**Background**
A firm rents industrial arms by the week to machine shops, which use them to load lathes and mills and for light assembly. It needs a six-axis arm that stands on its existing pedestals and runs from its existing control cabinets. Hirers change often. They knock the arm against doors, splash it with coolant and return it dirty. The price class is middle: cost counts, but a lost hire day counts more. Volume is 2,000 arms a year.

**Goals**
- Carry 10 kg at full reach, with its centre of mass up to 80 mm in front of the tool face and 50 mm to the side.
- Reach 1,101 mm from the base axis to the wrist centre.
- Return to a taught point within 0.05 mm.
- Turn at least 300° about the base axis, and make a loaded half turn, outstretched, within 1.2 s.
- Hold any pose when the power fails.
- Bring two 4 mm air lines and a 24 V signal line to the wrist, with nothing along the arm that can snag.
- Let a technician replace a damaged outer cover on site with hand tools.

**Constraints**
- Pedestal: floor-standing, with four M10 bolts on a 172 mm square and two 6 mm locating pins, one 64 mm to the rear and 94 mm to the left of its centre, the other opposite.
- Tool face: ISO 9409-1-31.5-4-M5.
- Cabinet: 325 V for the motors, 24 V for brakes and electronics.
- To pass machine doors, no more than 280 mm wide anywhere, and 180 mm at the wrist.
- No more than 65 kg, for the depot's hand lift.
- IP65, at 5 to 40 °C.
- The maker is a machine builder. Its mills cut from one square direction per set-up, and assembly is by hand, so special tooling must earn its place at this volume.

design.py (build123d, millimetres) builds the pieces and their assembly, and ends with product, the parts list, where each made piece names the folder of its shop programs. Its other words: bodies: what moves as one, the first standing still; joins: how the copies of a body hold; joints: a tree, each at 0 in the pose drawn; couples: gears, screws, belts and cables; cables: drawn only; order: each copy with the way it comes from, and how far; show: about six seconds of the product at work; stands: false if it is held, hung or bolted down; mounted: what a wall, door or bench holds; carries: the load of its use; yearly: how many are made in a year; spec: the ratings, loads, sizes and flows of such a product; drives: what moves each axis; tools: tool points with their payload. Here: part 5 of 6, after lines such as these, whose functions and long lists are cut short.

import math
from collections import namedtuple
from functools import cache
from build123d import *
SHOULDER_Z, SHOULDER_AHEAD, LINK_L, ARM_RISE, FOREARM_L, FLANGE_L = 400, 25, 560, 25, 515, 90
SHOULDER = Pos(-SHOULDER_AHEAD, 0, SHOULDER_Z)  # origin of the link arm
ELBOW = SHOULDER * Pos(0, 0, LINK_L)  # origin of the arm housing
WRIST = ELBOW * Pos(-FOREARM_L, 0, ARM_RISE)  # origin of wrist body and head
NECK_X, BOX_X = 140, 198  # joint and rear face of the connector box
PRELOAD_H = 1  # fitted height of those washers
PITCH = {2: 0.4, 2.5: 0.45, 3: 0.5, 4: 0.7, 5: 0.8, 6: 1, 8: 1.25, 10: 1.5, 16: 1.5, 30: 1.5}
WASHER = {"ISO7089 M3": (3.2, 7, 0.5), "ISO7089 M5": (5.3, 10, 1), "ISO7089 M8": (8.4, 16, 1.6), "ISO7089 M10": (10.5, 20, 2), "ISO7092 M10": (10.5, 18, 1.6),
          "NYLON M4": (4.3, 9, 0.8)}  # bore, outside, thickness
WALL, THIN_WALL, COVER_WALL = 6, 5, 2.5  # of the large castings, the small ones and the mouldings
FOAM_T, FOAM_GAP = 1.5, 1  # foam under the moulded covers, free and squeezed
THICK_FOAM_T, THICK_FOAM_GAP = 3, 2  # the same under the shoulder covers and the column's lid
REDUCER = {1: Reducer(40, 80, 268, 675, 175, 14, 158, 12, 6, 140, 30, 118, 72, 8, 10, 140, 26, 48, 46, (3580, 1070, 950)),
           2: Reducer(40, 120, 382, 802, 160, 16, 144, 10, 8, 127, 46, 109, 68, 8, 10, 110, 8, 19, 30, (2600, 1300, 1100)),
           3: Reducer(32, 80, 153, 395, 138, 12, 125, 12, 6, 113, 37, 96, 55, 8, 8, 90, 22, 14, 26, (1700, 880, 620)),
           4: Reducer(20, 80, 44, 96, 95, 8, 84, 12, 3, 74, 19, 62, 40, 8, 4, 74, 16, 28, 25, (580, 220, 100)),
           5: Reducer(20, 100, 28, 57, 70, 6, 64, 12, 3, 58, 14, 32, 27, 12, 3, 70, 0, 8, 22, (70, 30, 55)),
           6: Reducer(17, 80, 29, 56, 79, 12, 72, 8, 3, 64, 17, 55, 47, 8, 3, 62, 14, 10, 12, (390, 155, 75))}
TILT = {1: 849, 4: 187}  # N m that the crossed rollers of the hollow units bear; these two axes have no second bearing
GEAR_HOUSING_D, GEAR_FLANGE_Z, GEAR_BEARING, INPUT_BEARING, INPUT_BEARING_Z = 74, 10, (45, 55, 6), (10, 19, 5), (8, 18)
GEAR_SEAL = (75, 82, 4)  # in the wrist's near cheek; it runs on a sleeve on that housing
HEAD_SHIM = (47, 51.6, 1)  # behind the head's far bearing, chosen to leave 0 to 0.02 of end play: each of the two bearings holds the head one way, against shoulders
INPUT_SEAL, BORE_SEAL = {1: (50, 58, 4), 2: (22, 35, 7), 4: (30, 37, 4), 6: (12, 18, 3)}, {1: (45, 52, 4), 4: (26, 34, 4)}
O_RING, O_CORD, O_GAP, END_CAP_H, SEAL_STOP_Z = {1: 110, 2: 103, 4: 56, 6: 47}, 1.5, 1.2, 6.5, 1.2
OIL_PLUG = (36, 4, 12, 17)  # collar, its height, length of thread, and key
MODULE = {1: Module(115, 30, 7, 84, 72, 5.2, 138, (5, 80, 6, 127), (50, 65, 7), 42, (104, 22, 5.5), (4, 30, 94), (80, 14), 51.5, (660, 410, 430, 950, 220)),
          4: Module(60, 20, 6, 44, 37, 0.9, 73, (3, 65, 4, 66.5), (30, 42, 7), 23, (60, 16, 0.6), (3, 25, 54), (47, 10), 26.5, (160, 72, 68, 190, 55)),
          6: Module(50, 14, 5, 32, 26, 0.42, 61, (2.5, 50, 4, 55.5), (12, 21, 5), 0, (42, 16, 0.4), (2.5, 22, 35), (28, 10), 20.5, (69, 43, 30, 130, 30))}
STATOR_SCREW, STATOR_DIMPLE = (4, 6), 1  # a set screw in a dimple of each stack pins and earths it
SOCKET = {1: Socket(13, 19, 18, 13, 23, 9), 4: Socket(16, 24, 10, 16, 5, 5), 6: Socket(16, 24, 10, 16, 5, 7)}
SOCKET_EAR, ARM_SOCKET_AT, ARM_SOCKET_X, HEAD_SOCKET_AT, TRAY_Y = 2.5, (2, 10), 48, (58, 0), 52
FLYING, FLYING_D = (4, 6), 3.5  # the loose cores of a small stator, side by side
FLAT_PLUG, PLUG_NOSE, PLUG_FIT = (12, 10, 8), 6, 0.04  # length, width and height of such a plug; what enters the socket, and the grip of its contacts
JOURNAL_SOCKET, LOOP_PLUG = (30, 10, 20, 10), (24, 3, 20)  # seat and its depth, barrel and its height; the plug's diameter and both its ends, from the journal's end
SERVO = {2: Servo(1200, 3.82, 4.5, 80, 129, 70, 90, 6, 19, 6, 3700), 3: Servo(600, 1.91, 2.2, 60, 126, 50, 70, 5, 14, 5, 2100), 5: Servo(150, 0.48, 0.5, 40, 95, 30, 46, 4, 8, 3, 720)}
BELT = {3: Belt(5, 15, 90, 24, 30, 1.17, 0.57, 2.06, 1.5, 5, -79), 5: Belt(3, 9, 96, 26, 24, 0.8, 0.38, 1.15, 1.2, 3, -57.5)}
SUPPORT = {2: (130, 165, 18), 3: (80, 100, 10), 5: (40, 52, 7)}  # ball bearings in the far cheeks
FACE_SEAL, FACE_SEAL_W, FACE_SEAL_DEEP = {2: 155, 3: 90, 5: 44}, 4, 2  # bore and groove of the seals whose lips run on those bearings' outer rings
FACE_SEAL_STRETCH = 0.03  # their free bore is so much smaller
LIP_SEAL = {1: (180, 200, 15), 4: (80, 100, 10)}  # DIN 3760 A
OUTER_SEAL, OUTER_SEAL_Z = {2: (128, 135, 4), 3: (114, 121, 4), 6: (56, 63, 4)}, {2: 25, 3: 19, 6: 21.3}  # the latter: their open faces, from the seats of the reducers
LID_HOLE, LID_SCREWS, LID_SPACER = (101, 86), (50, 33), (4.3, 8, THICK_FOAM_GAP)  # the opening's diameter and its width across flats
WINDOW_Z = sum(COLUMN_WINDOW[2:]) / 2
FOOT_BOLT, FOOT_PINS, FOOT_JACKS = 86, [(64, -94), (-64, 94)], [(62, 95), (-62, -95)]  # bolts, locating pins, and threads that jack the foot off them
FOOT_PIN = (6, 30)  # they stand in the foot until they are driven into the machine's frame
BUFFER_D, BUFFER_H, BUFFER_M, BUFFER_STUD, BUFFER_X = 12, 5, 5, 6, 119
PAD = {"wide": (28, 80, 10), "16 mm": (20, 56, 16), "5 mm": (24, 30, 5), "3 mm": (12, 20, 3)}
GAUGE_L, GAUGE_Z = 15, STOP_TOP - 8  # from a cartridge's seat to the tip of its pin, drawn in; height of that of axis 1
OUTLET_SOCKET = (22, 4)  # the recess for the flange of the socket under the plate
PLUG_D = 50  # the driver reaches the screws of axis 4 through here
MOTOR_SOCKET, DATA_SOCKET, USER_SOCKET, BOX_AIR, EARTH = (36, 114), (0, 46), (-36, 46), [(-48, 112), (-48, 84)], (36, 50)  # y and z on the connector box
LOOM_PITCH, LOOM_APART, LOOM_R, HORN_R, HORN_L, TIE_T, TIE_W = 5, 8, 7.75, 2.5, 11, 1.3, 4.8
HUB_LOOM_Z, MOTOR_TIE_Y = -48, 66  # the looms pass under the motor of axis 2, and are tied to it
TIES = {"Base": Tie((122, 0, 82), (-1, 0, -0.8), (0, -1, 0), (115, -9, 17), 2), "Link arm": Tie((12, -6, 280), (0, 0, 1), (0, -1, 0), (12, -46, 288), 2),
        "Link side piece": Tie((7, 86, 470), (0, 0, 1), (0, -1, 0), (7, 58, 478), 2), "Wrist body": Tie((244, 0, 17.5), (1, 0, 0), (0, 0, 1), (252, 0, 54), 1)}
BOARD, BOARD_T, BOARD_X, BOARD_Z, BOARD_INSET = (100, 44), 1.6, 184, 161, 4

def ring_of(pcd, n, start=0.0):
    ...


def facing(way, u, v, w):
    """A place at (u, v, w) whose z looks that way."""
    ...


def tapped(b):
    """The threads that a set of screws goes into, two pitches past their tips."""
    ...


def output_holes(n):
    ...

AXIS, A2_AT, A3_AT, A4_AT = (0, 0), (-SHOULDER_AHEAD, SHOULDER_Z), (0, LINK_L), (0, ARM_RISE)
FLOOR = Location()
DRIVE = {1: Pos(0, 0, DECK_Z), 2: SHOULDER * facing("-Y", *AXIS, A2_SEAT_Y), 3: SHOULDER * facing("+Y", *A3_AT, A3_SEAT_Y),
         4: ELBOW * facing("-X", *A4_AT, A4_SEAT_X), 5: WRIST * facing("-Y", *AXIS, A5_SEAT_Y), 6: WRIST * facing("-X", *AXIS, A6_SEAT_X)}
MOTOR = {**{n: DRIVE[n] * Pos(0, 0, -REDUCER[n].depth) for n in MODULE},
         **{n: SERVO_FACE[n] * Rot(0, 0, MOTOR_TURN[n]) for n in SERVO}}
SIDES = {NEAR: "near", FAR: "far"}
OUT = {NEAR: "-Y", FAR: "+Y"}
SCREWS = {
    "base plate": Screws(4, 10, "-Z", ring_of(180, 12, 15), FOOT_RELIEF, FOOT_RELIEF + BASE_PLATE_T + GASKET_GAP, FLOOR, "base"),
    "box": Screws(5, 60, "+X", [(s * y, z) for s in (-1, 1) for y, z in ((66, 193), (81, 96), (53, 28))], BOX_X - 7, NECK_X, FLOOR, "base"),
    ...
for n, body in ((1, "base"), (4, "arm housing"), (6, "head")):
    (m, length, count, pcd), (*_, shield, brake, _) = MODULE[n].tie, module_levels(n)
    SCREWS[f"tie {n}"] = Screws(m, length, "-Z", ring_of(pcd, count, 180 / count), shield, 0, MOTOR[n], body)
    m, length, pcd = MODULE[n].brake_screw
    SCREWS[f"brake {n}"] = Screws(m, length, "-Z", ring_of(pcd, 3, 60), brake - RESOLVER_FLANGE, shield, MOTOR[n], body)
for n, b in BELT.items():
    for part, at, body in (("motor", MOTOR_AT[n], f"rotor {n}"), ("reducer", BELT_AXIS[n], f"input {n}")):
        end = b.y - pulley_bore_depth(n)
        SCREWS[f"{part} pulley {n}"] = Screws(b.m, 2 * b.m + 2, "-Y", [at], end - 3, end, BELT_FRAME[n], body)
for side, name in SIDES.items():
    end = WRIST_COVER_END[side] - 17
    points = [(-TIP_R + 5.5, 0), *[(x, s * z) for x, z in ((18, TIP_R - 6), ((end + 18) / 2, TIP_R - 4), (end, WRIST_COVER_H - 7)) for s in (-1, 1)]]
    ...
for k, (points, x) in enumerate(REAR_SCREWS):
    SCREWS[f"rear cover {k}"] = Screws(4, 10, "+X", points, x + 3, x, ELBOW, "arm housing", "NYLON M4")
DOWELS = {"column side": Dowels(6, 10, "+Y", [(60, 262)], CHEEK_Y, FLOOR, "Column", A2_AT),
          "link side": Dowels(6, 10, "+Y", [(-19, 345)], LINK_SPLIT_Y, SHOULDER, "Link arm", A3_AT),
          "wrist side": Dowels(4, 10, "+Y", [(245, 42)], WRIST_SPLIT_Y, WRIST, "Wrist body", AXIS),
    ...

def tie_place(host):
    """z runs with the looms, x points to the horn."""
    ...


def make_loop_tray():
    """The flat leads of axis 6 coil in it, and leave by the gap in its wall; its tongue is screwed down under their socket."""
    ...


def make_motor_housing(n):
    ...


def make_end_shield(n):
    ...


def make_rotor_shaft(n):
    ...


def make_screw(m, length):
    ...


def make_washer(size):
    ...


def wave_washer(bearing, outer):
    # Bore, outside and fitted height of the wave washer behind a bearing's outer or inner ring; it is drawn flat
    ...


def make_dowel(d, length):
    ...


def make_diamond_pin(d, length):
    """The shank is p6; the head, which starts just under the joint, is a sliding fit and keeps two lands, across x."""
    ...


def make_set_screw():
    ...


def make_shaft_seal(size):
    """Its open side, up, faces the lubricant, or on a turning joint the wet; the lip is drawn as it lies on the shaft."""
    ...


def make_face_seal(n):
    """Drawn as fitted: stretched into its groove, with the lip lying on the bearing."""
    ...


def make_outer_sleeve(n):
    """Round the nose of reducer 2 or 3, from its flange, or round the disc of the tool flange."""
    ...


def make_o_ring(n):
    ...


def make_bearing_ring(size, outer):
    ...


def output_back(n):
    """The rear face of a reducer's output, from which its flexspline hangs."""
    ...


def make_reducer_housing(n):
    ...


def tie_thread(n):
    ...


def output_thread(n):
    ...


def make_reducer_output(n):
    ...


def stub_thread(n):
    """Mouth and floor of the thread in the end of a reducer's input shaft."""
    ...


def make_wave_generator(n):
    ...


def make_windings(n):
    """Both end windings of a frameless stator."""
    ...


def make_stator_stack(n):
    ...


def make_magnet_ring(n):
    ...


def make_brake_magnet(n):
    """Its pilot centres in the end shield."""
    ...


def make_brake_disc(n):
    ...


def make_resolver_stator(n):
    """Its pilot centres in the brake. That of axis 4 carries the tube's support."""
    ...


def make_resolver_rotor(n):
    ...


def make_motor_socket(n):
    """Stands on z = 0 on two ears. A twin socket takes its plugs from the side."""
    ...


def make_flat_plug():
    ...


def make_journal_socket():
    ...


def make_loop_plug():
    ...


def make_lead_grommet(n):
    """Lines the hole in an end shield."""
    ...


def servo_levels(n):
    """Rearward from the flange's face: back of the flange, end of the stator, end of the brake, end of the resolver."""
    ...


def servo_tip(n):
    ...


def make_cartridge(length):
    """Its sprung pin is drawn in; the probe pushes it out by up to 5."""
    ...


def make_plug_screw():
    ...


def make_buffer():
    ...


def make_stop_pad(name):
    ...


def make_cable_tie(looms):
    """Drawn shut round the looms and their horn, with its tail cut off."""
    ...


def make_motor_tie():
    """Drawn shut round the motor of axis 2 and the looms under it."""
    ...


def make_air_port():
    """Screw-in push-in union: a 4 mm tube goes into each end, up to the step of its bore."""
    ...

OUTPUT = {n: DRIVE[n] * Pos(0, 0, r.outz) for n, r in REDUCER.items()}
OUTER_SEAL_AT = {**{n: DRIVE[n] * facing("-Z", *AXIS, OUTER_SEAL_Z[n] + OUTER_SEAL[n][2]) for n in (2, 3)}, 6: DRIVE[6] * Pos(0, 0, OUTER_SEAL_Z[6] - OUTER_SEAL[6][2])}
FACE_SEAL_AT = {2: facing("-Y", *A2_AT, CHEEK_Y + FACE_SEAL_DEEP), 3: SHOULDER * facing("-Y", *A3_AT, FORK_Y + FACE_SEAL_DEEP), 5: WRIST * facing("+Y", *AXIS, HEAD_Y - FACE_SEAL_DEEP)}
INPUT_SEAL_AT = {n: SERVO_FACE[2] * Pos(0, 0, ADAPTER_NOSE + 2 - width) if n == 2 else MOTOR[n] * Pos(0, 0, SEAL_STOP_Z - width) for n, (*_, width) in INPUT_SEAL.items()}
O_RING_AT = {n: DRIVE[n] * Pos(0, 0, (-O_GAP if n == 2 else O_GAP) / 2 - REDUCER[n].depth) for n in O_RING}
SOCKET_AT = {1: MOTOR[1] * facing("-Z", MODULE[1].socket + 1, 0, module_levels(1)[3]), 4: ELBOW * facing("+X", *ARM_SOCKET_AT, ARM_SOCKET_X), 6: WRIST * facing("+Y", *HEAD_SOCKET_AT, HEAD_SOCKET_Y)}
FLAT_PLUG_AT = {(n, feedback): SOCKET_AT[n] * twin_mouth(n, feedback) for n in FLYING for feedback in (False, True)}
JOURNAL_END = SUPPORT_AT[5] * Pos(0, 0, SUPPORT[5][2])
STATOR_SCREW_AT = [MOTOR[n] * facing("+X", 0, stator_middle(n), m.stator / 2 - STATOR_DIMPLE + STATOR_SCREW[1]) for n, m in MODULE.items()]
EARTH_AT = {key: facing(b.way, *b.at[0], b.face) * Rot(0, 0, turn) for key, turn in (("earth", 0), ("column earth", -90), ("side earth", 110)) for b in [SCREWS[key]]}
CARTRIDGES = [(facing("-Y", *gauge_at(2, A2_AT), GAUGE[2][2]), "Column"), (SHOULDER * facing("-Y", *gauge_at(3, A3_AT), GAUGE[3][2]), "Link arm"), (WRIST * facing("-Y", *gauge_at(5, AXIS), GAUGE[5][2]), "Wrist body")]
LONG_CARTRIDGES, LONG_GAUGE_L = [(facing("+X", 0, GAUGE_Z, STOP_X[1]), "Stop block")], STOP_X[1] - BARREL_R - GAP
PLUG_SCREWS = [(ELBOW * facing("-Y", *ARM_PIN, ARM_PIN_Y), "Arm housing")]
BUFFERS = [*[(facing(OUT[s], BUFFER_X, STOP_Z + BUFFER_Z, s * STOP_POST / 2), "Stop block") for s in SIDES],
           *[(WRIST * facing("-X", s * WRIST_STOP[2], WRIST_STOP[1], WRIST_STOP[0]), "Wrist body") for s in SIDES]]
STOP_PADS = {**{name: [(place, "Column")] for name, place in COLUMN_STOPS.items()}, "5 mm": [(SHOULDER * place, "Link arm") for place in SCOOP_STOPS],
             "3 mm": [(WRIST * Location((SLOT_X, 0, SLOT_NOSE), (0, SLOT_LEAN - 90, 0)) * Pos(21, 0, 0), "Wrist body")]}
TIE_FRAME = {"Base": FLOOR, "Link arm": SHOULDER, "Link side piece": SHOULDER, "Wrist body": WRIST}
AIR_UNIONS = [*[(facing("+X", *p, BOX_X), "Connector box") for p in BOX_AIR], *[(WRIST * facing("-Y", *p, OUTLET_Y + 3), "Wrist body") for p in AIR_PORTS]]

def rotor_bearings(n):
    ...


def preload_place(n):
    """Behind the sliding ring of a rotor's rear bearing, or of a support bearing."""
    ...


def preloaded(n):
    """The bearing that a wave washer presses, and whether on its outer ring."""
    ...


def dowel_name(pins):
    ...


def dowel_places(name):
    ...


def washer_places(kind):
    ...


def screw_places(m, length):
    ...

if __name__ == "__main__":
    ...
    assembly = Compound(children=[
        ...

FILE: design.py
        FACE_SEAL_AT[5] * make_face_seal(5),  # Axis 5 face seal-1
        DRIVE[6] * make_reducer_housing(6),  # Axis 6 circular spline-1
        DRIVE[6] * make_reducer_output(6),  # Axis 6 flexspline-1
        DRIVE[6] * make_wave_generator(6),  # Axis 6 wave generator-1
        MOTOR[6] * make_motor_housing(6),  # Axis 6 motor housing-1
        MOTOR[6] * make_end_shield(6),  # Axis 6 end shield-1
        MOTOR[6] * make_rotor_shaft(6),  # Axis 6 rotor shaft-1
        MOTOR[6] * make_stator_stack(6),  # Axis 6 stator-1
        MOTOR[6] * make_windings(6),  # Axis 6 windings-1
        MOTOR[6] * make_magnet_ring(6),  # Axis 6 rotor-1
        MOTOR[6] * make_brake_magnet(6),  # Axis 6 brake-1
        MOTOR[6] * make_brake_disc(6),  # Axis 6 brake disc-1
        MOTOR[6] * make_resolver_stator(6),  # Axis 6 resolver-1
        MOTOR[6] * make_resolver_rotor(6),  # Axis 6 resolver rotor-1
        *[place * make_bearing_ring(MODULE[6].bearing, True) for place in rotor_bearings(6)],  # Axis 6 motor bearing outer ring
        *[place * make_bearing_ring(MODULE[6].bearing, False) for place in rotor_bearings(6)],  # Axis 6 motor bearing inner ring
        preload_place(6) * make_washer(wave_washer(*preloaded(6))),  # Axis 6 wave washer-1
        SOCKET_AT[6] * make_motor_socket(6),  # Axis 6 motor socket-1
        INPUT_SEAL_AT[6] * make_shaft_seal(INPUT_SEAL[6]),  # Axis 6 input seal-1
        O_RING_AT[6] * make_o_ring(6),  # Axis 6 O-ring-1
        OUTPUT[6] * make_outer_sleeve(6),  # Axis 6 seal sleeve-1
        OUTER_SEAL_AT[6] * make_shaft_seal(OUTER_SEAL[6]),  # Axis 6 lip seal-1
        MOTOR[6] * Pos(MODULE[6].socket, 0, 0) * make_lead_grommet(6),  # Lead grommet-1
        JOURNAL_END * make_journal_socket(),  # Journal socket-1
        JOURNAL_END * make_loop_plug(),  # Loop plug-1
        WRIST * facing("+Y", *AXIS, TRAY_Y) * make_loop_tray(),  # Loop tray-1
        *[place * make_flat_plug() for place in FLAT_PLUG_AT.values()],  # Flat plug
        *[place * make_set_screw() for place in STATOR_SCREW_AT],  # Set screw M4x6
        *[place * make_cartridge(GAUGE_L) for place, _ in CARTRIDGES],  # Zeroing cartridge
        *[place * make_cartridge(LONG_GAUGE_L) for place, _ in LONG_CARTRIDGES],  # Long zeroing cartridge
        *[place * make_plug_screw() for place, _ in PLUG_SCREWS],  # Plug screw
        *[place * make_stop_pad("wide") for place, _ in STOP_PADS["wide"]],  # Stop pad wide
        *[place * make_buffer() for place, *_ in BUFFERS],  # Buffer
        *[place * make_air_port() for place, *_ in AIR_UNIONS],  # Air union
        *[place * make_stop_pad("16 mm") for place, _ in STOP_PADS["16 mm"]],  # Stop pad 16 mm
        *[place * make_stop_pad("5 mm") for place, _ in STOP_PADS["5 mm"]],  # Stop pad 5 mm
        *[place * make_stop_pad("3 mm") for place, _ in STOP_PADS["3 mm"]],  # Stop pad 3 mm
        *[TIE_FRAME[host] * tie_place(host) * make_cable_tie(2) for host, tie in TIES.items() if tie.looms == 2],  # Trunk tie
        WRIST * tie_place("Wrist body") * make_cable_tie(1),  # Wrist tie-1
        SHOULDER * facing("-Y", *AXIS, MOTOR_TIE_Y) * make_motor_tie(),  # Motor tie-1
        *[place * make_washer(WASHER["ISO7089 M3"]) for place in washer_places("ISO7089 M3")],  # Washer M3
        *[place * make_washer(WASHER["ISO7089 M5"]) for place in washer_places("ISO7089 M5")],  # Washer M5
        *[place * make_washer(WASHER["ISO7089 M8"]) for place in washer_places("ISO7089 M8")],  # Washer M8
        *[place * make_washer(WASHER["ISO7089 M10"]) for place in washer_places("ISO7089 M10")],  # Washer M10
        *[place * make_washer(WASHER["ISO7092 M10"]) for place in washer_places("ISO7092 M10")],  # Small washer M10
        *[place * make_washer(WASHER["NYLON M4"]) for place in washer_places("NYLON M4")],  # Sealing washer M4
        *[place * make_dowel(8, 14) for place in dowel_places("Dowel 8x14")],  # Dowel 8x14
        *[Pos(*p) * make_dowel(*FOOT_PIN) for p in FOOT_PINS],  # Foot pin
        *[place * make_diamond_pin(2, 8) for place in dowel_places("Diamond pin 2x8")],  # Diamond pin 2x8
        *[place * make_diamond_pin(3, 8) for place in dowel_places("Diamond pin 3x8")],  # Diamond pin 3x8
        *[place * make_diamond_pin(3, 12) for place in dowel_places("Diamond pin 3x12")],  # Diamond pin 3x12
        *[place * make_diamond_pin(4, 10) for place in dowel_places("Diamond pin 4x10")],  # Diamond pin 4x10
        *[place * make_diamond_pin(6, 10) for place in dowel_places("Diamond pin 6x10")],  # Diamond pin 6x10
        *[place * make_diamond_pin(6, 12) for place in dowel_places("Diamond pin 6x12")],  # Diamond pin 6x12
        *[place * make_diamond_pin(8, 14) for place in dowel_places("Diamond pin 8x14")],  # Diamond pin 8x14
        *[place * make_screw(2.5, 8) for place in screw_places(2.5, 8)],  # Screw M2.5x8
        *[place * make_screw(2.5, 22) for place in screw_places(2.5, 22)],  # Screw M2.5x22
        *[place * make_screw(2.5, 50) for place in screw_places(2.5, 50)],  # Screw M2.5x50
        *[place * make_screw(3, 6) for place in screw_places(3, 6)],  # Screw M3x6
        *[place * make_screw(3, 8) for place in screw_places(3, 8)],  # Screw M3x8
        *[place * make_screw(3, 12) for place in screw_places(3, 12)],  # Screw M3x12
        *[place * make_screw(3, 14) for place in screw_places(3, 14)],  # Screw M3x14
        *[place * make_screw(3, 16) for place in screw_places(3, 16)],  # Screw M3x16
        *[place * make_screw(3, 20) for place in screw_places(3, 20)],  # Screw M3x20
        *[place * make_screw(3, 25) for place in screw_places(3, 25)],  # Screw M3x25
        *[place * make_screw(3, 65) for place in screw_places(3, 65)],  # Screw M3x65
        *[place * make_screw(4, 6) for place in screw_places(4, 6)],  # Screw M4x6
        *[place * make_screw(4, 8) for place in screw_places(4, 8)],  # Screw M4x8
        *[place * make_screw(4, 10) for place in screw_places(4, 10)],  # Screw M4x10
        *[place * make_screw(4, 12) for place in screw_places(4, 12)],  # Screw M4x12
        *[place * make_screw(4, 16) for place in screw_places(4, 16)],  # Screw M4x16
        *[place * make_screw(4, 30) for place in screw_places(4, 30)],  # Screw M4x30
        *[place * make_screw(5, 8) for place in screw_places(5, 8)],  # Screw M5x8
        *[place * make_screw(5, 10) for place in screw_places(5, 10)],  # Screw M5x10
        *[place * make_screw(5, 12) for place in screw_places(5, 12)],  # Screw M5x12
        *[place * make_screw(5, 60) for place in screw_places(5, 60)],  # Screw M5x60
        *[place * make_screw(5, 80) for place in screw_places(5, 80)],  # Screw M5x80
        *[place * make_screw(6, 16) for place in screw_places(6, 16)],  # Screw M6x16
        *[place * make_screw(6, 20) for place in screw_places(6, 20)],  # Screw M6x20
        *[place * make_screw(6, 22) for place in screw_places(6, 22)],  # Screw M6x22
        *[place * make_screw(6, 25) for place in screw_places(6, 25)],  # Screw M6x25
        *[place * make_screw(8, 20) for place in screw_places(8, 20)],  # Screw M8x20
        *[place * make_screw(8, 30) for place in screw_places(8, 30)],  # Screw M8x30
        *[place * make_screw(10, 25) for place in screw_places(10, 25)],  # Screw M10x25
    ])


# ================================================================ the product: pieces and bodies
WHITE, GREY, PLASTIC = "white paint", "dark grey paint", "black plastic"
A356, BAR, SHEET, STEEL = "aluminium A356", "aluminium 6061-T6", "aluminium 5052-H32", "steel C45"
BEARING_NAME = {50: "6810", 30: "6806", 12: "6801", 10: "6800", 130: "6826", 80: "6816", 40: "6808", 45: "6709"}


def one(*names):
    return [f"{name}-1" for name in names]


def of_axis(n, *parts):
    return [f"Axis {n} {part}" if part[-1].isdigit() else f"Axis {n} {part}-1" for part in parts]


def numbered(table, name_of):
    """The copies in each set of a table of screws or dowels."""
    count, copies = {}, {}
    for key, group in table.items():
        first = count.get(name_of(group), 0)
        count[name_of(group)] = first + len(group.at)
        copies[key] = [f"{name_of(group)}-{first + k + 1}" for k in range(len(group.at))]
    return copies


FIXINGS, PINS = numbered(SCREWS, lambda b: f"Screw M{b.m}x{b.length}"), numbered(DOWELS, dowel_name)
WASHER_SERIES = {"ISO7089": "Washer", "ISO7092": "Small washer", "NYLON": "Sealing washer"}
WASHER_NAME = {kind: f"{WASHER_SERIES[kind.split()[0]]} {kind.split()[1]}" for kind in WASHER}
WASHERS = numbered({key: b for key, b in SCREWS.items() if b.washer}, lambda b: WASHER_NAME[b.washer])
TIED = {host: f"Trunk tie-{k + 1}" if tie.looms == 2 else "Wrist tie-1" for k, (host, tie) in enumerate(TIES.items())}
SMALL_PARTS = {"Zeroing cartridge": CARTRIDGES, "Long zeroing cartridge": LONG_CARTRIDGES, "Plug screw": PLUG_SCREWS, "Buffer": BUFFERS,
               **{f"Stop pad {name}": pads for name, pads in STOP_PADS.items()}, "Air union": AIR_UNIONS}
LEAD_GROMMET, LID_SPACERS = {4: "Axis 4 lead grommet", 6: "Lead grommet"}, [f"Lid spacer-{k + 1}" for k in range(len(SCREWS["lid"].at))]
FLAT_PLUGS = {n: [f"Flat plug-{k + 1}" for k, (axis, _) in enumerate(FLAT_PLUG_AT) if axis == n] for n in FLYING}
PANEL_SOCKETS = [f"Panel socket-{k}" for k in (1, 2, 3)]
FITTINGS = [(f"{name}-{k + 1}", place, host) for name, table in SMALL_PARTS.items() for k, (place, host) in enumerate(table)]


def made(material, finish, *names):
    return {name: {"folder": name.lower().replace(" ", "_"), "material": material, "finish": finish} for name in names}


def bought(name, material, finish, grams=None, holes=()):
    return {"bought": name, "material": material, "finish": finish, **({"grams": round(grams)} if grams else {}), **({"threads": list(holes)} if holes else {})}


def thread(m, points, z0, z1, male=False):
    return [{"male": male, "d": m, "pitch": PITCH[m], "from": [u, v, z0], "to": [u, v, z1]} for u, v in points]


def reducer_pieces(n):
    r = REDUCER[n]
    kind = {2: "cup unit on crossed rollers, with Oldham coupling, for oil", 3: "closed unit on crossed rollers, with input shaft, greased for life", 6: "cup unit on crossed rollers, greased for life",
            5: f"flat component set {r.od} x {r.outz}, boss {r.outd}, greased for life",
            **{k: f"hollow unit on crossed rollers for {tilt} N m of tilt, with a lip seal in its bore, greased for life" for k, tilt in TILT.items()}}[n]
    name = f"strain wave reducer, size {r.size}, {r.ratio}:1, {r.rated} N m, {kind}"
    ties = thread(MODULE[n].tie[0], SCREWS[f"tie {n}"].at, -r.depth, tie_thread(n) - r.depth) if n in MODULE else ()
    stub = thread(BELT[n].m, [AXIS], *stub_thread(n)) if n == 3 else ()
    filler = thread(r.hollow, [AXIS], r.outz, output_back(n)) if n == 2 else []
    return {f"Axis {n} circular spline": bought(name, "alloy steel 42CrMo4", WHITE if n == 6 else "steel", r.grams[0], ties),
            f"Axis {n} flexspline": bought(name, "alloy steel 42CrMo4", "steel", r.grams[1], thread(r.om, output_holes(n), r.outz, r.outz - output_thread(n)) + filler),
            f"Axis {n} wave generator": bought(name, "bearing steel 100Cr6", "steel", r.grams[2], stub),
            **({f"Axis {n} bore seal": bought(name, "rubber FKM", "black rubber")} if n in BORE_SEAL else {})}


def bearing_pieces(name, size):
    d, od, width = size
    kind = "2RS C3" if size in SUPPORT.values() else "2Z" if "motor" in name else "2RS"
    label = f"BEARING {BEARING_NAME[d]}" if "motor" in name and d <= 25 else f"ball bearing {BEARING_NAME[d]}-{kind}, {d} x {od} x {width}"
    return {f"{name} {ring} ring": bought(label, "bearing steel 100Cr6", "steel", share * width * (od ** 2 - d ** 2)) for ring, share in (("outer", 0.003), ("inner", 0.0013))}


def module_pieces(n):
    m, (stack, copper, rotor, brake, resolver), b = MODULE[n], MODULE[n].grams, SCREWS["tube support"]
    motor = f"frameless servo motor {m.stator} x {m.stack}, 325 V, {m.torque} N m, with winding sensor and flying leads"
    holding, feedback = f"spring-applied brake 24 V, {m.brake[2]} N m, with pilot and 2-pin socket", f"frameless resolver {m.resolver[0]}, 7 V 8 kHz, 30 mA, with pilot"
    back = thread(b.m, b.at, b.face, tapped(b).floor) if n == 4 else ()
    return {**made(BAR, "aluminium", f"Axis {n} motor housing", f"Axis {n} end shield"), **made(STEEL, "steel", f"Axis {n} rotor shaft"), **bearing_pieces(f"Axis {n} motor bearing", m.bearing),
            f"Axis {n} stator": bought(motor, "electrical steel M270-35A", "steel", stack), f"Axis {n} windings": bought(motor, "copper", "copper", copper), f"Axis {n} rotor": bought(motor, STEEL, "nickel", rotor),
            f"Axis {n} brake": bought(holding, STEEL, "zinc steel", 0.85 * brake), f"Axis {n} brake disc": bought(holding, STEEL, "steel", 0.15 * brake),
            f"Axis {n} resolver": bought(feedback, BAR, "aluminium", 0.7 * resolver, back), f"Axis {n} resolver rotor": bought(feedback, STEEL, "steel", 0.3 * resolver)}


def servo_pieces(n):
    s = SERVO[n]
    name = f"servo motor {s.side} square, 325 V {s.watts} W, {s.torque} N m, with 24 V brake of {s.brake} N m, resolver and winding sensor"
    flange, end = thread(s.m, ring_of(s.pcd, 4, 45), 0, servo_levels(n)[0]) if n in BELT else (), thread(s.end, [AXIS], servo_tip(n), servo_tip(n) - 2 * s.end - 1)
    return {f"Axis {n} stator": bought(name, BAR, "black paint", 0.35 * s.grams, flange), f"Axis {n} windings": bought(name, "copper", "copper", 0.2 * s.grams),
            f"Axis {n} brake": bought(name, STEEL, "black paint", 0.2 * s.grams), f"Axis {n} resolver": bought(name, BAR, "black paint", 0.05 * s.grams),
            f"Axis {n} rotor": bought(name, STEEL, "steel", 0.2 * s.grams, end), **bearing_pieces(f"Axis {n} support bearing", SUPPORT[n])}


def belt_pieces(n):
    b = BELT[n]
    return {**made(SHEET, "aluminium", f"Axis {n} motor plate"), f"Axis {n} belt": bought(f"timing belt HTD {b.teeth * b.pitch}-{b.pitch}M-{b.width}", "rubber CR", "black rubber"),
            **{f"Axis {n} {part} pulley": bought(f"timing pulley HTD {teeth}-{b.pitch}M-{b.width}, D bore {SERVO[n].shaft}", BAR, "aluminium") for part, teeth in (("motor", b.motor), ("reducer", b.reducer))}}


PIECES = {
    **made(A356, GREY, "Base", "Connector box"),
    **made(A356, WHITE, "Column", "Column side piece", "Link arm", "Link side piece", "Arm housing", "Wrist body", "Wrist side piece", "Head"),
    **made("PC-ABS", "white plastic", "Rear cover", "Near shoulder cover", *[f"{side} {kind} cover" for side in ("Near", "Far") for kind in ("elbow", "wrist")]),
    **made("aluminium A380", WHITE, "Far shoulder cover"),  # die-cast: it spans too far between its three screws for a moulding; its bare bosses earth it
    **made("rubber NBR", "black rubber", "Base gasket", "Box gasket", "Outlet gasket"), **made("foam", "black rubber", "Lid gasket", "Elbow gasket", "Near wrist gasket", "Far wrist gasket"),
    **made(SHEET, GREY, "Base plate"), **made(SHEET, WHITE, "Column lid"), **made(BAR, WHITE, "Ear plate", "Outlet plate"), **made(BAR, "aluminium", "Axis 2 motor adapter"),
    **made(STEEL, "blackened steel", "Stop block", "Tool flange", "End housing"), **made("FR4", "green", "Resolver board"),
    **made("acetal (POM)", PLASTIC, "Axis 1 cable tube", "Axis 2 cable guide", "Axis 4 tube bush", "Axis 4 tube support", "Loop tray"),
    **made("stainless steel 304", "stainless steel", "Axis 4 cable tube"), **made(STEEL, "blackened steel", "Axis 5 gear housing"), **made(STEEL, "steel", "Axis 5 input shaft"),
    **bearing_pieces("Axis 5 gear bearing", GEAR_BEARING), **bearing_pieces("Axis 5 input bearing", INPUT_BEARING),
    **{name: piece for pieces, axes in ((reducer_pieces, REDUCER), (module_pieces, MODULE), (servo_pieces, SERVO), (belt_pieces, BELT)) for n in axes for name, piece in pieces(n).items()},
    **{f"Axis {n} lip seal": bought("rotary shaft seal {} x {} x {}, type A, NBR".format(*size), "rubber NBR", "black rubber") for n, size in {**LIP_SEAL, 5: GEAR_SEAL, **OUTER_SEAL}.items()},
    **{f"{name} seal": bought(f"self-adhesive EPDM foam strip 4 x {t}, cut to length", "foam", "black rubber") for name, t in (("Near shoulder", THICK_FOAM_T), ("Far shoulder", THICK_FOAM_T), ("Rear", FOAM_T))},
    **{f"Axis {n} wave washer": bought(f"wave spring washer for bearing {BEARING_NAME[preloaded(n)[0][0]]}, {PRELOAD_H} fitted and 2.5 free", "spring steel", "steel") for n in REDUCER if n != 5},
    "Axis 5 shim ring": bought("ground shim ring {} x {} x {}, from a set in steps of 0.02".format(*HEAD_SHIM), "spring steel", "steel"),
    "Lid spacer": bought("spacer ring {} x {} x {}".format(*LID_SPACER), "stainless steel 303", "stainless steel"),
    **{f"Axis {n} input seal": bought("rotary shaft seal {} x {} x {}, FKM".format(*size), "rubber FKM", "black rubber") for n, size in INPUT_SEAL.items()},
    **{f"Axis {n} face seal": bought(f"axial lip seal {d} x {FACE_SEAL_W}, free bore {d * (1 - FACE_SEAL_STRETCH):.1f}, NBR, greased", "rubber NBR", "black rubber") for n, d in FACE_SEAL.items()},
    **{f"Axis {n} seal sleeve": bought(f"shaft wear sleeve {size[0]}, stainless, hardened and plunge ground", "stainless steel 420", "stainless steel") for n, size in {**LIP_SEAL, 5: GEAR_SEAL, **OUTER_SEAL}.items()},
    **{f"Axis {n} O-ring": {"bought": f"ORING {d}x{O_CORD}"} for n, d in O_RING.items()},
    "Axis 3 end cap": bought(f"sealing end cap {REDUCER[3].hollow} x {END_CAP_H}, NBR on steel", "rubber NBR", "black rubber"),
    "Axis 2 oil plug": bought(f"screw plug M{REDUCER[2].hollow} x 1.5, with a captive FKM seal under its collar", "mild steel S235", "zinc steel", holes=thread(REDUCER[2].hollow, [AXIS], 0, -OIL_PLUG[2], True)),
    **{f"Axis {n} motor socket": bought(f"keyed {'twin socket, 2 x 8 pins,' if n in FLYING else '6-pin panel socket'} with latch, 600 V {s.amps} A a pin", "PBT-GF30 V0", PLASTIC) for n, s in SOCKET.items()},
    "Flat plug": bought("keyed and coded 8-pin plug {1} x {2} x {0}, with latch, 600 V 5 A a pin".format(*FLAT_PLUG), "PBT-GF30 V0", PLASTIC),
    "Journal socket": bought(f"keyed round 14-pin socket, press-in body {JOURNAL_SOCKET[0]}, 600 V 5 A a pin", "PBT-GF30 V0", PLASTIC),
    "Loop plug": bought("keyed round 14-pin plug with latch, side entry for flat cable, 600 V 5 A a pin", "PBT-GF30 V0", PLASTIC),
    **{name: bought(f"rubber cable sleeve for a {SOCKET[n].hole} hole", "rubber NBR", "black rubber") for n, name in LEAD_GROMMET.items()},
    "Set screw M4x6": {"bought": "ISO4026 M{}x{}".format(*STATOR_SCREW)}, "Foot pin": {"bought": "ISO2338 {}x{}".format(*FOOT_PIN)},
    "Motor bulkhead": bought("heavy-duty 36-pin bulkhead connector, 400 V 16 A, with earth and gasket", "aluminium A380", GREY, 150),
    "Motor plug": bought("hooded 36-pin plug of the motor cable, 400 V 16 A, with gland", "aluminium A380", GREY, 350),
    "Panel socket": bought("circular 12-pin panel socket M16, with O-ring", "brass C360", "nickel", 25, thread(16, [AXIS], 0, -6, True)),
    "Socket cap": bought("protective cap for a circular panel socket M16", "TPE", PLASTIC),
    "Data plug": bought("circular 12-pin plug of the data cable", "PA6-GF30", GREY, 60),
    "Wrist socket": bought("circular 12-pin flush socket M16, 24 V 2 A, with O-ring", "brass C360", "nickel", 18, thread(16, [AXIS], -OUTLET_SOCKET[1], -OUTLET_SOCKET[1] - 6, True)),
    "Earth tag": bought("ring terminal M5, for two cores of 1.5 mm2", "copper", "tin"),
    "Harness grommet": bought("split cable clamp grommet 44 x 28, with collar, for two looms", "rubber NBR", "black rubber"),
    "Lock washer": bought("toothed lock washer DIN 6798 A M5", "spring steel", "zinc steel"),
    "Hole plug": bought(f"snap-in sealing plug for a {PLUG_D} hole in a {THIN_WALL} wall", "TPE", "white plastic"),
    "Buffer": bought(f"polyurethane buffer {BUFFER_D} x {BUFFER_H}, on a steel plate with stud M{BUFFER_M}", "mild steel S235", "black rubber", 2, thread(BUFFER_M, [AXIS], 0, -BUFFER_STUD, True)),
    **{f"Stop pad {name}": bought("polyurethane pad {} x {} x {}, 90 Shore A".format(*size), "TPU", "#e4dfcf plastic") for name, size in PAD.items()},
    **{name: {**bought(f"nylon harness tie, {TIE_W} wide, 220 N, cut off when shut", "PA6", PLASTIC), "flexible": True} for name in ("Trunk tie", "Wrist tie", "Motor tie")},
    **{name: {"bought": kind} for kind, name in WASHER_NAME.items()},
    "Small washer M10": bought("plain washer, small series, ISO 7092 M10, hardened to 300 HV", STEEL, "zinc steel"),
    **{name: bought(f"zeroing gauge cartridge M5, with a sprung pin of {length}, stroke 5", "stainless steel 303", "stainless steel", 4, thread(5, [AXIS], 0, -5, True))
       for name, length in (("Zeroing cartridge", GAUGE_L), ("Long zeroing cartridge", LONG_GAUGE_L))},
    "Plug screw": bought("plug screw M5", "stainless steel 303", "stainless steel", 3, thread(5, [AXIS], 0, -5, True)),
    "Air union": bought("push-in bulkhead union M10 for 4 mm tube, 10 bar, with O-ring", "brass C360", "nickel", 14, thread(10, [AXIS], 0, -6, True)),
    **{dowel_name(p): bought(f"diamond locating pin {p.d} x {p.length}, hardened, shank ground to p6", "tool steel O1", "steel") if p.toward else {"bought": f"ISO2338 {p.d}x{p.length}"} for p in DOWELS.values()},
    **{f"Screw M{b.m}x{b.length}": {"bought": f"ISO4762 M{b.m}x{b.length}", "finish": "zinc steel"} for b in SCREWS.values()},
}

MODULE_FIXED = ("motor housing", "end shield", "input seal", "O-ring", "wave washer", "stator", "windings", "brake", "resolver", "motor bearing outer ring-1", "motor bearing outer ring-2")
MODULE_TURNING = ("rotor shaft", "rotor", "brake disc", "resolver rotor", "wave generator", "motor bearing inner ring-1", "motor bearing inner ring-2")
SERVO_FIXED, REDUCER_PARTS = ("stator", "windings", "brake", "resolver"), ("circular spline", "flexspline", "wave generator")
SET_SCREWS = {n: f"Set screw M4x6-{k + 1}" for k, n in enumerate(MODULE)}
EARTHED = {key: [f"Earth tag-{k + 1}", f"Lock washer-{k + 1}"] for k, key in enumerate(EARTH_AT)}
BODIES = {
    "base": [*one("Base", "Base plate", "Base gasket", "Connector box", "Box gasket", "Resolver board", "Motor bulkhead", "Motor plug", "Data plug", "Socket cap", "Stop block"),
             *PANEL_SOCKETS, *of_axis(1, "circular spline", "lip seal", "motor socket", *MODULE_FIXED), SET_SCREWS[1]],
    "column": [*one("Column", "Column side piece", "Column lid", "Lid gasket", "Near shoulder cover", "Far shoulder cover", "Near shoulder seal", "Far shoulder seal", "Harness grommet"), *LID_SPACERS,
               *of_axis(1, "flexspline", "cable tube", "bore seal", "seal sleeve"), *of_axis(2, "flexspline", "lip seal", "oil plug", "face seal", "support bearing inner ring", "wave washer")],
    "link arm": [*one("Link arm", "Link side piece", "Near elbow cover", "Far elbow cover", "Motor tie"), "Elbow gasket-1", "Elbow gasket-2",
                 *of_axis(2, "circular spline", "seal sleeve", "motor adapter", "input seal", "O-ring", "cable guide", "support bearing outer ring", *SERVO_FIXED),
                 *of_axis(3, "circular spline", "seal sleeve", "motor plate", "belt", "face seal", "support bearing inner ring", "wave washer", *SERVO_FIXED)],
    "arm housing": [*one("Arm housing", "Rear cover", "Rear seal"), *of_axis(3, "flexspline", "lip seal", "end cap", "support bearing outer ring"),
                    *of_axis(4, "circular spline", "lip seal", "motor socket", "lead grommet", "tube support", *MODULE_FIXED), SET_SCREWS[4], *FLAT_PLUGS[4]],
    "wrist": [*one("Wrist body", "Wrist side piece", "Near wrist cover", "Far wrist cover", "Near wrist gasket", "Far wrist gasket", "Outlet plate", "Outlet gasket", "Wrist socket", "Hole plug", "Loop tray"),
              *of_axis(4, "flexspline", "cable tube", "tube bush", "bore seal", "seal sleeve"), *of_axis(6, "motor socket"), *FLAT_PLUGS[6],
              *of_axis(5, "flexspline", "motor plate", "belt", "gear bearing inner ring", "input bearing outer ring-1", "input bearing outer ring-2", "support bearing outer ring", "shim ring", "lip seal", *SERVO_FIXED)],
    "head": [*one("Head", "Ear plate", "End housing", "Lead grommet", "Journal socket", "Loop plug"), *of_axis(5, "circular spline", "gear housing", "seal sleeve", "gear bearing outer ring", "face seal", "support bearing inner ring"),
             *of_axis(6, "circular spline", "lip seal", *MODULE_FIXED), SET_SCREWS[6]],
    "flange": [*one("Tool flange"), *of_axis(6, "flexspline", "seal sleeve")],
    **{f"rotor {n}": of_axis(n, *MODULE_TURNING) for n in MODULE}, "rotor 2": of_axis(2, "rotor", "wave generator"),
    **{f"rotor {n}": of_axis(n, "rotor", "motor pulley") for n in BELT}, **{f"input {n}": of_axis(n, "wave generator", "reducer pulley") for n in BELT},
}
INPUT_TURNING = ("wave generator", "input bearing inner ring-1", "input bearing inner ring-2")
BODIES["input 5"] += of_axis(5, "input shaft", *INPUT_TURNING[1:])
for copies in (FIXINGS, WASHERS, EARTHED):
    for key, names in copies.items():
        BODIES[SCREWS[key].body] += names
PINS["foot"] = [f"Foot pin-{k + 1}" for k in range(len(FOOT_PINS))]
PRESSED_PINS = [(pin, DOWELS[key].host if key in DOWELS else "Base") for key, pins in PINS.items() for pin in pins]
for fitting, host in [*[(name, host) for name, _, host in FITTINGS], *PRESSED_PINS, *[(tie, host) for host, tie in TIED.items()]]:
    next(copies for copies in BODIES.values() if f"{host}-1" in copies).append(fitting)


def module_joins(n):
    """The stator is shrunk in. Retaining compound holds magnets and front bearing, and takes up the play of the three hubs on their flats."""
    pairs = [("motor bearing outer ring-1", "motor housing", "glue"), ("stator", "motor housing", "press"), ("input seal", "motor housing", "press"),
             *[(part, "rotor shaft", "press" if "bearing" in part else "glue") for part in MODULE_TURNING[1:]]]
    return [[*of_axis(n, a, b), how] for a, b, how in pairs]

JOINS = [*[join for n in MODULE for join in module_joins(n)],
         *[[*of_axis(n, f"support bearing {ring} ring"), f"{host}-1", "press"] for n, ring, host in ((2, "outer", "Link arm"), (3, "outer", "Arm housing"), (5, "inner", "Head"))],
         *[[*one(a, b), "press"] for a, b in (("Axis 1 lip seal", "Base"), ("Axis 4 lip seal", "Arm housing"), ("Axis 5 lip seal", "Wrist body"), ("Axis 2 lip seal", "Column"), ("Axis 3 lip seal", "Arm housing"), ("Axis 6 lip seal", "End housing"),
                                                    ("Axis 2 seal sleeve", "Axis 2 circular spline"), ("Axis 3 seal sleeve", "Axis 3 circular spline"), ("Axis 6 seal sleeve", "Tool flange"), ("Harness grommet", "Column"), ("Journal socket", "Head"))],
         *[[*of_axis(n, part), f"{host}-1", "press"] for n, part, host in (
             (1, "seal sleeve", "Column"), (4, "seal sleeve", "Wrist body"), (2, "face seal", "Column side piece"), (3, "face seal", "Link side piece"), (5, "face seal", "Head"), (5, "gear bearing inner ring", "Wrist body"))],
         *[[*of_axis(n, part, "flexspline"), "press"] for part, axes in (("bore seal", BORE_SEAL), ("end cap", [3])) for n in axes],
         [*of_axis(2, "input seal", "motor adapter"), "press"], [*of_axis(4, "cable tube", "tube bush"), "press"], [*of_axis(5, "seal sleeve", "gear housing"), "press"],
         *[[*one(name), *of_axis(n, "end shield"), "press"] for n, name in LEAD_GROMMET.items()],
         *[[*of_axis(5, part, "input shaft"), "press" if "bearing" in part else "glue"] for part in INPUT_TURNING], [*of_axis(5, "gear bearing outer ring", "gear housing"), "glue"],
         *[[f"Axis 5 input bearing outer ring-{k}", "Wrist body-1", "glue"] for k in (1, 2)], [*one("Motor tie", "Axis 2 brake"), "tie"],
         [*one("Hole plug", "Wrist body"), "snap"], ["Socket cap-1", "Panel socket-3", "press"],
         # plugs are pushed on, then locked by their own coupling nuts and latches
         ["Data plug-1", "Panel socket-1", "press"], [*one("Motor plug", "Motor bulkhead"), "press"], [*one("Loop plug", "Journal socket"), "press"],
         *[[plug, *of_axis(n, "motor socket"), "press"] for n, plugs in FLAT_PLUGS.items() for plug in plugs],
         *[[name, f"{host}-1", "glue"] for name, _, host in FITTINGS if name.startswith("Stop pad")], *[[tie, f"{host}-1", "tie"] for host, tie in TIED.items()],
         *[[pin, f"{host}-1", "press"] for pin, host in PRESSED_PINS],
         *[[*one(f"{name} seal", host), "glue"] for name, host in (("Near shoulder", "Column"), ("Far shoulder", "Column side piece"), ("Rear", "Arm housing"))]]

# ================================================================ axes and drives
LINKS = ["base", "column", "link arm", "arm housing", "wrist", "head", "flange"]
# direction, range from the pose as drawn (axis 2 reads -90 and axis 3 +90 there), degrees a second, and the link that carries the motor
# The ranges are the controller's. Axes 1, 2, 3 and 5 meet a buffer or pad a little past each end; axes 4 and 6 have no stop.
AXES = {1: ((0, 0, -1), (-170, 170), 300, "base"), 2: ((0, -1, 0), (-100, 135), 225, "link arm"), 3: ((0, -1, 0), (-210, 66), 330, "link arm"),
        4: ((1, 0, 0), (-185, 185), 360, "arm housing"), 5: ((0, -1, 0), (-120, 120), 360, "wrist"), 6: ((1, 0, 0), (-350, 350), 433, "head")}
EFFICIENCY, OVERLOAD, PAYLOAD = 0.7, 3, 10  # of reducer and belt; a motor's peak over its rated torque; kg
LIP_FRICTION = 0.06  # N for each mm of a lip seal's lip


def xyz(v):
    return [round(c, 3) + 0 for c in v]


def hinge(name, on, moves, place, n, **more):
    return {"name": name, "type": "hinge", "on": on, "moves": moves, "at": xyz(place.position), "axis": list(AXES[n][0]), **more}


def reduction(n):
    """Turns of the wave generator for one of the axis: axis 2 carries its motor, and axis 5 is driven by its circular spline."""
    return {2: REDUCER[n].ratio, 5: REDUCER[n].ratio + 1}.get(n, -REDUCER[n].ratio)


def drive(n):
    """The motor's torque, less the drag of the seals on its shaft, through belt and reducer."""
    torque, gain = {**MODULE, **SERVO}[n].torque, abs(reduction(n)) * EFFICIENCY * (BELT[n].reducer / BELT[n].motor if n in BELT else 1)
    drag = sum(LIP_FRICTION * math.pi * seals[n][0] ** 2 / 2000 for seals in (INPUT_SEAL, BORE_SEAL) if n in seals)
    return {"joint": f"A{n}", "by": of_axis(n, "stator", "rotor"), "rated": int(min((torque - drag) * gain, REDUCER[n].rated)), "peak": int(min((OVERLOAD * torque - drag) * gain, REDUCER[n].peak)),
            "speed": AXES[n][2], "brake": True}


JOINTS = [*[hinge(f"A{n}", LINKS[n - 1], LINKS[n], DRIVE[n], n, range=list(AXES[n][1])) for n in AXES],
          *[hinge(f"rotor {n}", AXES[n][3], f"rotor {n}", MOTOR[n], n) for n in AXES], *[hinge(f"input {n}", AXES[n][3], f"input {n}", DRIVE[n], n) for n in BELT]]
COUPLES = [*[{"follows": f"input {n}" if n in BELT else f"rotor {n}", "drive": f"A{n}", "ratio": reduction(n), "unit": True,
              "between": of_axis(n, "wave generator", "circular spline" if n == 5 else "flexspline")} for n in AXES],
           *[{"follows": f"rotor {n}", "drive": f"input {n}", "between": of_axis(n, "motor pulley", "reducer pulley"), "belt": f"Axis {n} belt-1"} for n in BELT]]

# ================================================================ order of assembly
WAYS = {"+X": (1, 0, 0), "-X": (-1, 0, 0), "+Y": (0, 1, 0), "-Y": (0, -1, 0), "+Z": (0, 0, 1), "-Z": (0, 0, -1)}


def put(copies, way=None, travel=0, frame=FLOOR):
    if way is None:
        return {"put": copies}
    return {"put": copies, "from": xyz((frame * Pos(*WAYS[way])).position - frame.position), "travel": travel}


def screw_in(*names, reach=30):
    return [put(table[name], SCREWS[name].way, SCREWS[name].length + reach, SCREWS[name].frame) for name in names for table in (WASHERS, FIXINGS) if name in table]


def pin_in(*names):
    return [put(PINS[name], DOWELS[name].way, DOWELS[name].length + 4, DOWELS[name].frame) for name in names]


def earth(name):
    return [*[put([copy], SCREWS[name].way, 10) for copy in EARTHED[name]], *screw_in(name)]


def fit_out(host):
    return [put([name], "+Z", 35 if name.startswith("Long") else 25, place) for name, place, on in FITTINGS if on == host]


def tie_up(host):
    return {"put": [TIED[host]], "in_place": "tied"}


def rings(n, kind, k=1):
    return of_axis(n, f"{kind} bearing outer ring-{k}", f"{kind} bearing inner ring-{k}")


def module_steps(n):
    def from_rear(copies, travel=70):
        return put(copies, "-Z", travel, MOTOR[n])

    # The wave generator is bonded to its shaft clean and dry, and is greased when that has cured; then the reducer closes over it
    outlet = [from_rear(one(LEAD_GROMMET[n]), 20)] if n in FLYING else [from_rear(of_axis(n, "motor socket"), 20), *screw_in(f"socket {n}")]
    support = [from_rear(of_axis(n, "tube support"), 20), *screw_in("tube support")] if n == 4 else []
    return [{"group": f"rotor of axis {n}", "steps": [put(of_axis(n, "rotor shaft")), from_rear(of_axis(n, "rotor"), 110), from_rear(rings(n, "motor", 2)), put(rings(n, "motor"), "+Z", 55, MOTOR[n])]},
            {"group": f"shield of axis {n}", "steps": [put(of_axis(n, "end shield")), put(of_axis(n, "wave washer"), "+Z", 20, MOTOR[n]), *outlet]},
            {"group": f"reducer {n}", "steps": [put(of_axis(n, "circular spline", "flexspline", *["bore seal"] * (n in BORE_SEAL))), from_rear(of_axis(n, "O-ring"), 10)]},
            {"group": f"drive {n}", "steps": [put(of_axis(n, "motor housing")), from_rear(of_axis(n, "input seal")), from_rear(of_axis(n, "stator", "windings")), put([SET_SCREWS[n]], "+X", 25, MOTOR[n]),
                                             from_rear([f"@rotor of axis {n}"], 110), from_rear([f"@shield of axis {n}"]),
                                             put(of_axis(n, "wave generator"), "+Z", 50, MOTOR[n]), put([f"@reducer {n}"], "+Z", 50, MOTOR[n]), *screw_in(f"tie {n}"),
                                             from_rear(of_axis(n, "brake", "brake disc")), from_rear(of_axis(n, "resolver", "resolver rotor")), *screw_in(f"brake {n}"), *support]}]


def servo_group(n):
    mount = "motor adapter" if n == 2 else "motor plate"
    pulley = [put(of_axis(n, "motor pulley"), "-Y", 30), *screw_in(f"motor pulley {n}")] if n in BELT else [put(of_axis(n, part), "-Y", 50) for part in ("input seal", "O-ring")]
    return {"group": f"motor {n}", "steps": [put(of_axis(n, *SERVO_FIXED, "rotor")), put(of_axis(n, mount), "-Y", 50), *screw_in(f"motor {n}"), *pulley]}


def belt_steps(n):
    # The belt is an endless one: it goes on with the reducer's pulley while the motor is slid in, and the plate's screws are tightened last
    return [put([f"@motor {n}"], "-Y", 180), put(of_axis(n, "reducer pulley"), "-Y", 40), *screw_in(f"reducer pulley {n}", f"plate {n}"), {"put": of_axis(n, "belt"), "in_place": "wound"}]


def socket_steps(n):
    """A twin socket is screwed down, and the harness is plugged into it."""
    place, moves = SOCKET_AT[n], ((PLUG_NOSE + 1, 0, 0), (0, 0, SOCKET[n].long), (-SOCKET[n].thick, 0, 0), (0, 0, 45))
    return [put(of_axis(n, "motor socket"), "+Z", 45, place), *screw_in(f"socket {n}", reach=45), {"put": FLAT_PLUGS[n], "path": [xyz((place * Pos(move)).position - place.position) for move in moves]}]


def cover_steps(name, seal, way):
    return [put([seal], way, 40), put(one(name), way, 50), *screw_in(*[key for key in SCREWS if key.startswith(name.lower())])]


# The harness is drawn in link by link, before each tie and side piece, and plugged in before the covers; axis 2 gets its oil just before its plug; the order lists only solid pieces
ORDER = [
    *[step for n in MODULE for step in module_steps(n)], *[servo_group(n) for n in SERVO],
    {"group": "box", "steps": [put(one("Connector box")), put(one("Resolver board"), "-X", 60), *screw_in("board"), put(one("Motor bulkhead"), "+X", 30), *screw_in("motor socket"),
                               put(PANEL_SOCKETS, "+X", 30), put(one("Socket cap"), "+X", 20), *fit_out("Connector box"), *earth("earth")]},
    {"group": "stop", "steps": [put(one("Stop block")), *fit_out("Stop block")]},
    {"group": "link", "steps": [put(one("Link arm")), *pin_in("flange 2", "flange 3", "link side"), put(of_axis(2, *REDUCER_PARTS), "-Y", 60), put(of_axis(2, "seal sleeve"), "-Y", 40), *screw_in("flange 2"), put(["@motor 2"], "+Y", 130),
                                *screw_in("adapter", "input 2", reach=60), *pin_in("output 2"),
                                put(of_axis(2, "cable guide"), "+Y", 110), put(rings(2, "support"), "+Y", 110), *fit_out("Link arm")]},
    {"group": "tube of axis 4", "steps": [put(of_axis(4, "tube bush")), put(of_axis(4, "cable tube"), "+X", 20)]},
    {"group": "input of axis 5", "steps": [put(of_axis(5, "input shaft")), put(rings(5, "input"), "+Y", 20), put(rings(5, "input", 2), "-Y", 20)]},
    {"group": "gear housing", "steps": [put(of_axis(5, "gear housing")), put(of_axis(5, "seal sleeve"), "-Y", 20)]},
    {"group": "tool flange", "steps": [put(one("Tool flange")), put(of_axis(6, "seal sleeve"), "-X", 20)]},
    {"group": "end housing", "steps": [put(one("End housing")), put(of_axis(6, "lip seal"), "+X", 20)]},
    {"group": "head", "steps": [put(["@drive 6"]), *pin_in("output 6", "flange 6"), put(["@tool flange"], "-X", 20), *screw_in("output 6"), put(["@end housing"], "-X", 30),
                                put(one("Ear plate"), "+X", 110), *screw_in("flange 6"), *pin_in("ears"), put(one("Head"), "+X", 110), *screw_in("ears"), *pin_in("flange 5"),
                                put(of_axis(5, *REDUCER_PARTS), "-Y", 20), put(["@gear housing"], "-Y", 25), *screw_in("flange 5"), put(["@input of axis 5"], "-Y", 30), *pin_in("output 5"),
                                put(of_axis(5, "face seal"), "+Y", 20), put(rings(5, "support"), "+Y", 20), put(one("Journal socket"), "+Y", 20)]},
    {"group": "column", "steps": [put(one("Column")), put(of_axis(1, "seal sleeve"), "-Z", 20), put(of_axis(2, "lip seal"), "+Y", 30)]},
    {"group": "column side", "steps": [put(one("Column side piece")), put(of_axis(2, "face seal"), "-Y", 30)]},
    {"group": "link side", "steps": [put(one("Link side piece")), put(of_axis(3, "face seal"), "-Y", 30)]},
    {"group": "arm", "steps": [put(one("Arm housing")), put(of_axis(3, "lip seal"), "-Y", 40)]},
    {"group": "wrist", "steps": [put(one("Wrist body")), put(of_axis(4, "seal sleeve"), "+X", 20), put(rings(5, "gear"), "+Y", 30), put(of_axis(5, "lip seal"), "+Y", 30)]},
    put(one("Base")), put(PINS["foot"], "+Z", 24), *pin_in("flange 1", "stop", "stop turn"), put(["@drive 1"], "+Z", 200), *screw_in("flange 1"), put(of_axis(1, "lip seal"), "+Z", 20), put(of_axis(1, "cable tube"), "+Z", 180), tie_up("Base"),
    put(["@stop"], "+Z", 30), *screw_in("stop"), *pin_in("output 1"),
    put(["@column"], "+Z", 40), *screw_in("output 1", reach=60), *earth("column earth"), *fit_out("Column"), put(one("Harness grommet"), "+Y", 30),
    put(one("Lid gasket"), "+Z", 20), put(LID_SPACERS, "+Z", 20), put(one("Column lid"), "+Z", 20), *screw_in("lid"),
    put(["@link"], "+Y", 200), *screw_in("output 2"), put(of_axis(2, "oil plug"), "-Y", 60), tie_up("Link arm"), {"put": one("Motor tie"), "in_place": "tied"}, *pin_in("column side"), put(of_axis(2, "wave washer"), "+Y", 20),
    put(["@column side"], "+Y", 95), *screw_in("column side", reach=60), *earth("side earth"),
    put(of_axis(3, *REDUCER_PARTS), "+Y", 120), put(of_axis(3, "seal sleeve"), "+Y", 40), *screw_in("flange 3"), put(of_axis(3, "end cap"), "+Y", 15), *pin_in("output 3"), *belt_steps(3),
    put(["@arm"], "+Y", 120), *screw_in("output 3", reach=70), put(rings(3, "support"), "+Y", 20), *fit_out("Arm housing"),
    put(of_axis(3, "wave washer"), "+Y", 20), put(["@link side"], "+Y", 60), *screw_in("link side"), tie_up("Link side piece"),
    *pin_in("flange 4"), put(["@drive 4"], "-X", 145), *screw_in("flange 4"), put(of_axis(4, "lip seal"), "-X", 20), put(["@tube of axis 4"], "-X", 140), *pin_in("output 4"), *socket_steps(4),
    put(["@wrist"], "-X", 30), *screw_in("output 4", reach=60), put(one("Hole plug"), "-X", 20), *fit_out("Wrist body"),
    put(one("Wrist socket"), "-Y", 30), put(one("Outlet gasket"), "-Y", 20), put(one("Outlet plate"), "-Y", 20), *screw_in("outlet"), tie_up("Wrist body"),
    put(["@head"], "+Y", 120), *screw_in("output 5"), *belt_steps(5), *pin_in("wrist side"), put(of_axis(5, "shim ring"), "+Y", 20),
    put(one("Wrist side piece"), "+Y", 50), *screw_in("wrist side", "wrist seam"), put(one("Loop tray"), "+Y", 20), put(one("Loop plug"), "+Y", 20), *socket_steps(6), *screw_in("wrist pad"),
    put(one("Box gasket"), "+X", 20), put(["@box"], "+X", 30), *screw_in("box"), put(one("Base gasket"), "-Z", 20), put(one("Base plate"), "-Z", 20), *screw_in("base plate"),
    *[step for k, (side, name) in enumerate((s, name.capitalize()) for s, name in SIDES.items())
      for kind, seal in (("shoulder", f"{name} shoulder seal-1"), ("elbow", f"Elbow gasket-{k + 1}"), ("wrist", f"{name} wrist gasket-1")) for step in cover_steps(f"{name} {kind} cover", seal, OUT[side])],
    *cover_steps("Rear cover", "Rear seal-1", "+X"), put(one("Motor plug", "Data plug"), "+X", 40),
]

# ================================================================ harness but for the two cables to the controller
# The controller stands in its own cabinet (200 to 240 V, one phase, behind a 16 A breaker) and gives:
#   325 V link, six inverters, through the motor cable and its bulkhead (16 A a pin):
#       axis 1  6.5 A, 16 A peak; axis 2  6 A, 15 A peak; axis 3  3 A, 9 A peak: each by a 5.5 mm lead, 4 x 1 mm2 (cores of 1.6) with a brake pair
#       axis 4  2 A, 4.5 A peak; axes 5 and 6  1.2 A, 3.6 A peak: each by a 5 mm lead, 4 x 0.34 mm2 with a brake pair (six cores of 1.2)
#       each inverter limits its current, and trips on overload or when its motor's winding sensor reads 140 C
#   24 V 3 A, two fused brake outputs (axes 1 to 3, 1.8 A; axes 4 to 6, 0.8 A), by the brake pairs of the same leads; at axes 1, 4 and 6 a short pair goes on from the motor's socket to the brake
#   24 V 0.3 A and a serial line, through the data cable and its socket to the resolver board, which has its own fuse and makes 3.3 V; the board excites and reads
#       each resolver and each winding sensor by a 4 mm lead (eight cores of 0.7), and keeps the robot's data; at axis 1 a short pair brings the sensor to the resolver's socket;
#       a short lead takes the data line on to the socket of the zeroing probe
#   protective earth, from the bulkhead to a screw of its own in the connector box, on by 1.5 mm2 to those of the column and its side piece, which carry no motor,
#       and by the fourth core of each lead to its motor and link
# The loop of axis 5 is two flat high-flex leads, 6 x 0.34 mm2 and 8 x 0.08 mm2. The motors' own leads lie still.
# The stop buttons are on pendant and cabinet: their two channels cut the inverters and the brake outputs, so the brakes close.
# The user's line (5 mm, 24 V 2 A) and two 4 mm air tubes run from the connector box to the outlets on the wrist.
# Ties and the column's grommet hold the looms between the joints. In the far cheek they hang in a free bow from the grommet to the tie under the motor of axis 2,
# which swings about as far to either side of it. From the elbow's cheek to the wrist they run free, and share the twist of axes 3 and 4.
X, Y, Z = Vector(1, 0, 0), Vector(0, 1, 0), Vector(0, 0, 1)
POWER_D, FEEDBACK_D, PAIR_D, EARTH_D = {n: 5.5 if n < 4 else 5 for n in AXES}, 4, 2.2, 2.5
# Two looms run side by side. A station: body, frame, place, heading, the way across the looms, and how far each lies from the middle; None where they part, to mirrored places.
TRUNK = {"base": ("base", FLOOR, *TIES["Base"][:2], Z, 1), "floor": ("base", FLOOR, (42, 0, 34), -X, Z, 1), "tube 1": ("base", FLOOR, (0, 0, 68), Z, X, 1),
         "nose 1": ("column", FLOOR, (0, 0, 238), Z, X, 1), "window": ("column", FLOOR, (4, 28, WINDOW_Z), Y, X, 1), "grommet": ("column", FLOOR, (4, 52, WINDOW_Z), Y, X, 1),
         "bow 1": ("column", FLOOR, (7, 76, 293), (0.25, 0.1, 1), X, 1), "bow 2": ("column", FLOOR, (32, 77, 320), (1, 0, 0.55), (0.2, -1, 0), 1), "bow 3": ("column", FLOOR, (57, 77, 350), Z, -Y, 1),
         "bow 4": ("column", FLOOR, (37, 83, 371), -X, -Y, 1), "bow 5": ("link arm", SHOULDER, (28, 94, -51), (-1, 0, -0.2), -Y, 1),
         "motor 2": ("link arm", SHOULDER, (0, MOTOR_TIE_Y + 2, HUB_LOOM_Z), -Y, X, 1), "guide": ("link arm", SHOULDER, (0, 36, HUB_LOOM_Z), -Y, X, 1),
         "hub 1": ("link arm", SHOULDER, (32, 10, -54), (1, -0.1, 0.3), Y, None), "hub 2": ("link arm", SHOULDER, (66, 10, 0), Z, Y, None), "hub 3": ("link arm", SHOULDER, (44, 6, 56), (-0.7, -0.1, 0.8), Y, None),
         "waist": ("link arm", SHOULDER, (8, -6, 150), Z, X, 1), "link": ("link arm", SHOULDER, TIES["Link arm"].at, Z, X, 1),
         "fork 1": ("link arm", SHOULDER, (14, 38, 342), (0, 1, 1), X, 1), "fork 2": ("link arm", SHOULDER, (12, 84, 410), Z, X, 1), "fork 3": ("link arm", SHOULDER, TIES["Link side piece"].at, Z, X, 1),
         "elbow 1": ("link arm", SHOULDER, (0, 92, LINK_L - 34), Z, X, 1), "elbow 2": ("link arm", SHOULDER, (0, 62, LINK_L), -Y, X, 1), "elbow 3": ("arm housing", ELBOW, (0, 50, 0), -Y, X, 1),
         "arm": ("arm housing", ELBOW, (-34, 12, 12), (-1, -0.4, 0.45), -Y, 0.5), "tube 4": ("arm housing", ELBOW, (-79, 0, ARM_RISE), -X, -Y, 0), "nose 4": ("wrist", WRIST, (290, 0, 0), -X, -Y, 0),
         "wrist": ("wrist", WRIST, TIES["Wrist body"].at, -X, -Y, 0), "cheek": ("wrist", WRIST, (140, 50, 0), (-1, 0.45, 0), -Y, 0)}
BOARD_PLUGS, BOARD_FEED = {n: (16 * n - 56, 10) for n in AXES}, (-30, -15)  # on the board
BOARD_AT, BULKHEAD_BACK = facing("-X", 0, BOARD_Z, BOARD_X), facing("-X", *MOTOR_SOCKET, BOX_X - 16)


def station(body, frame, at, heading):
    return [body, xyz((frame * Pos(at)).position), xyz((frame * Pos(Vector(heading).normalized())).position - frame.position)]
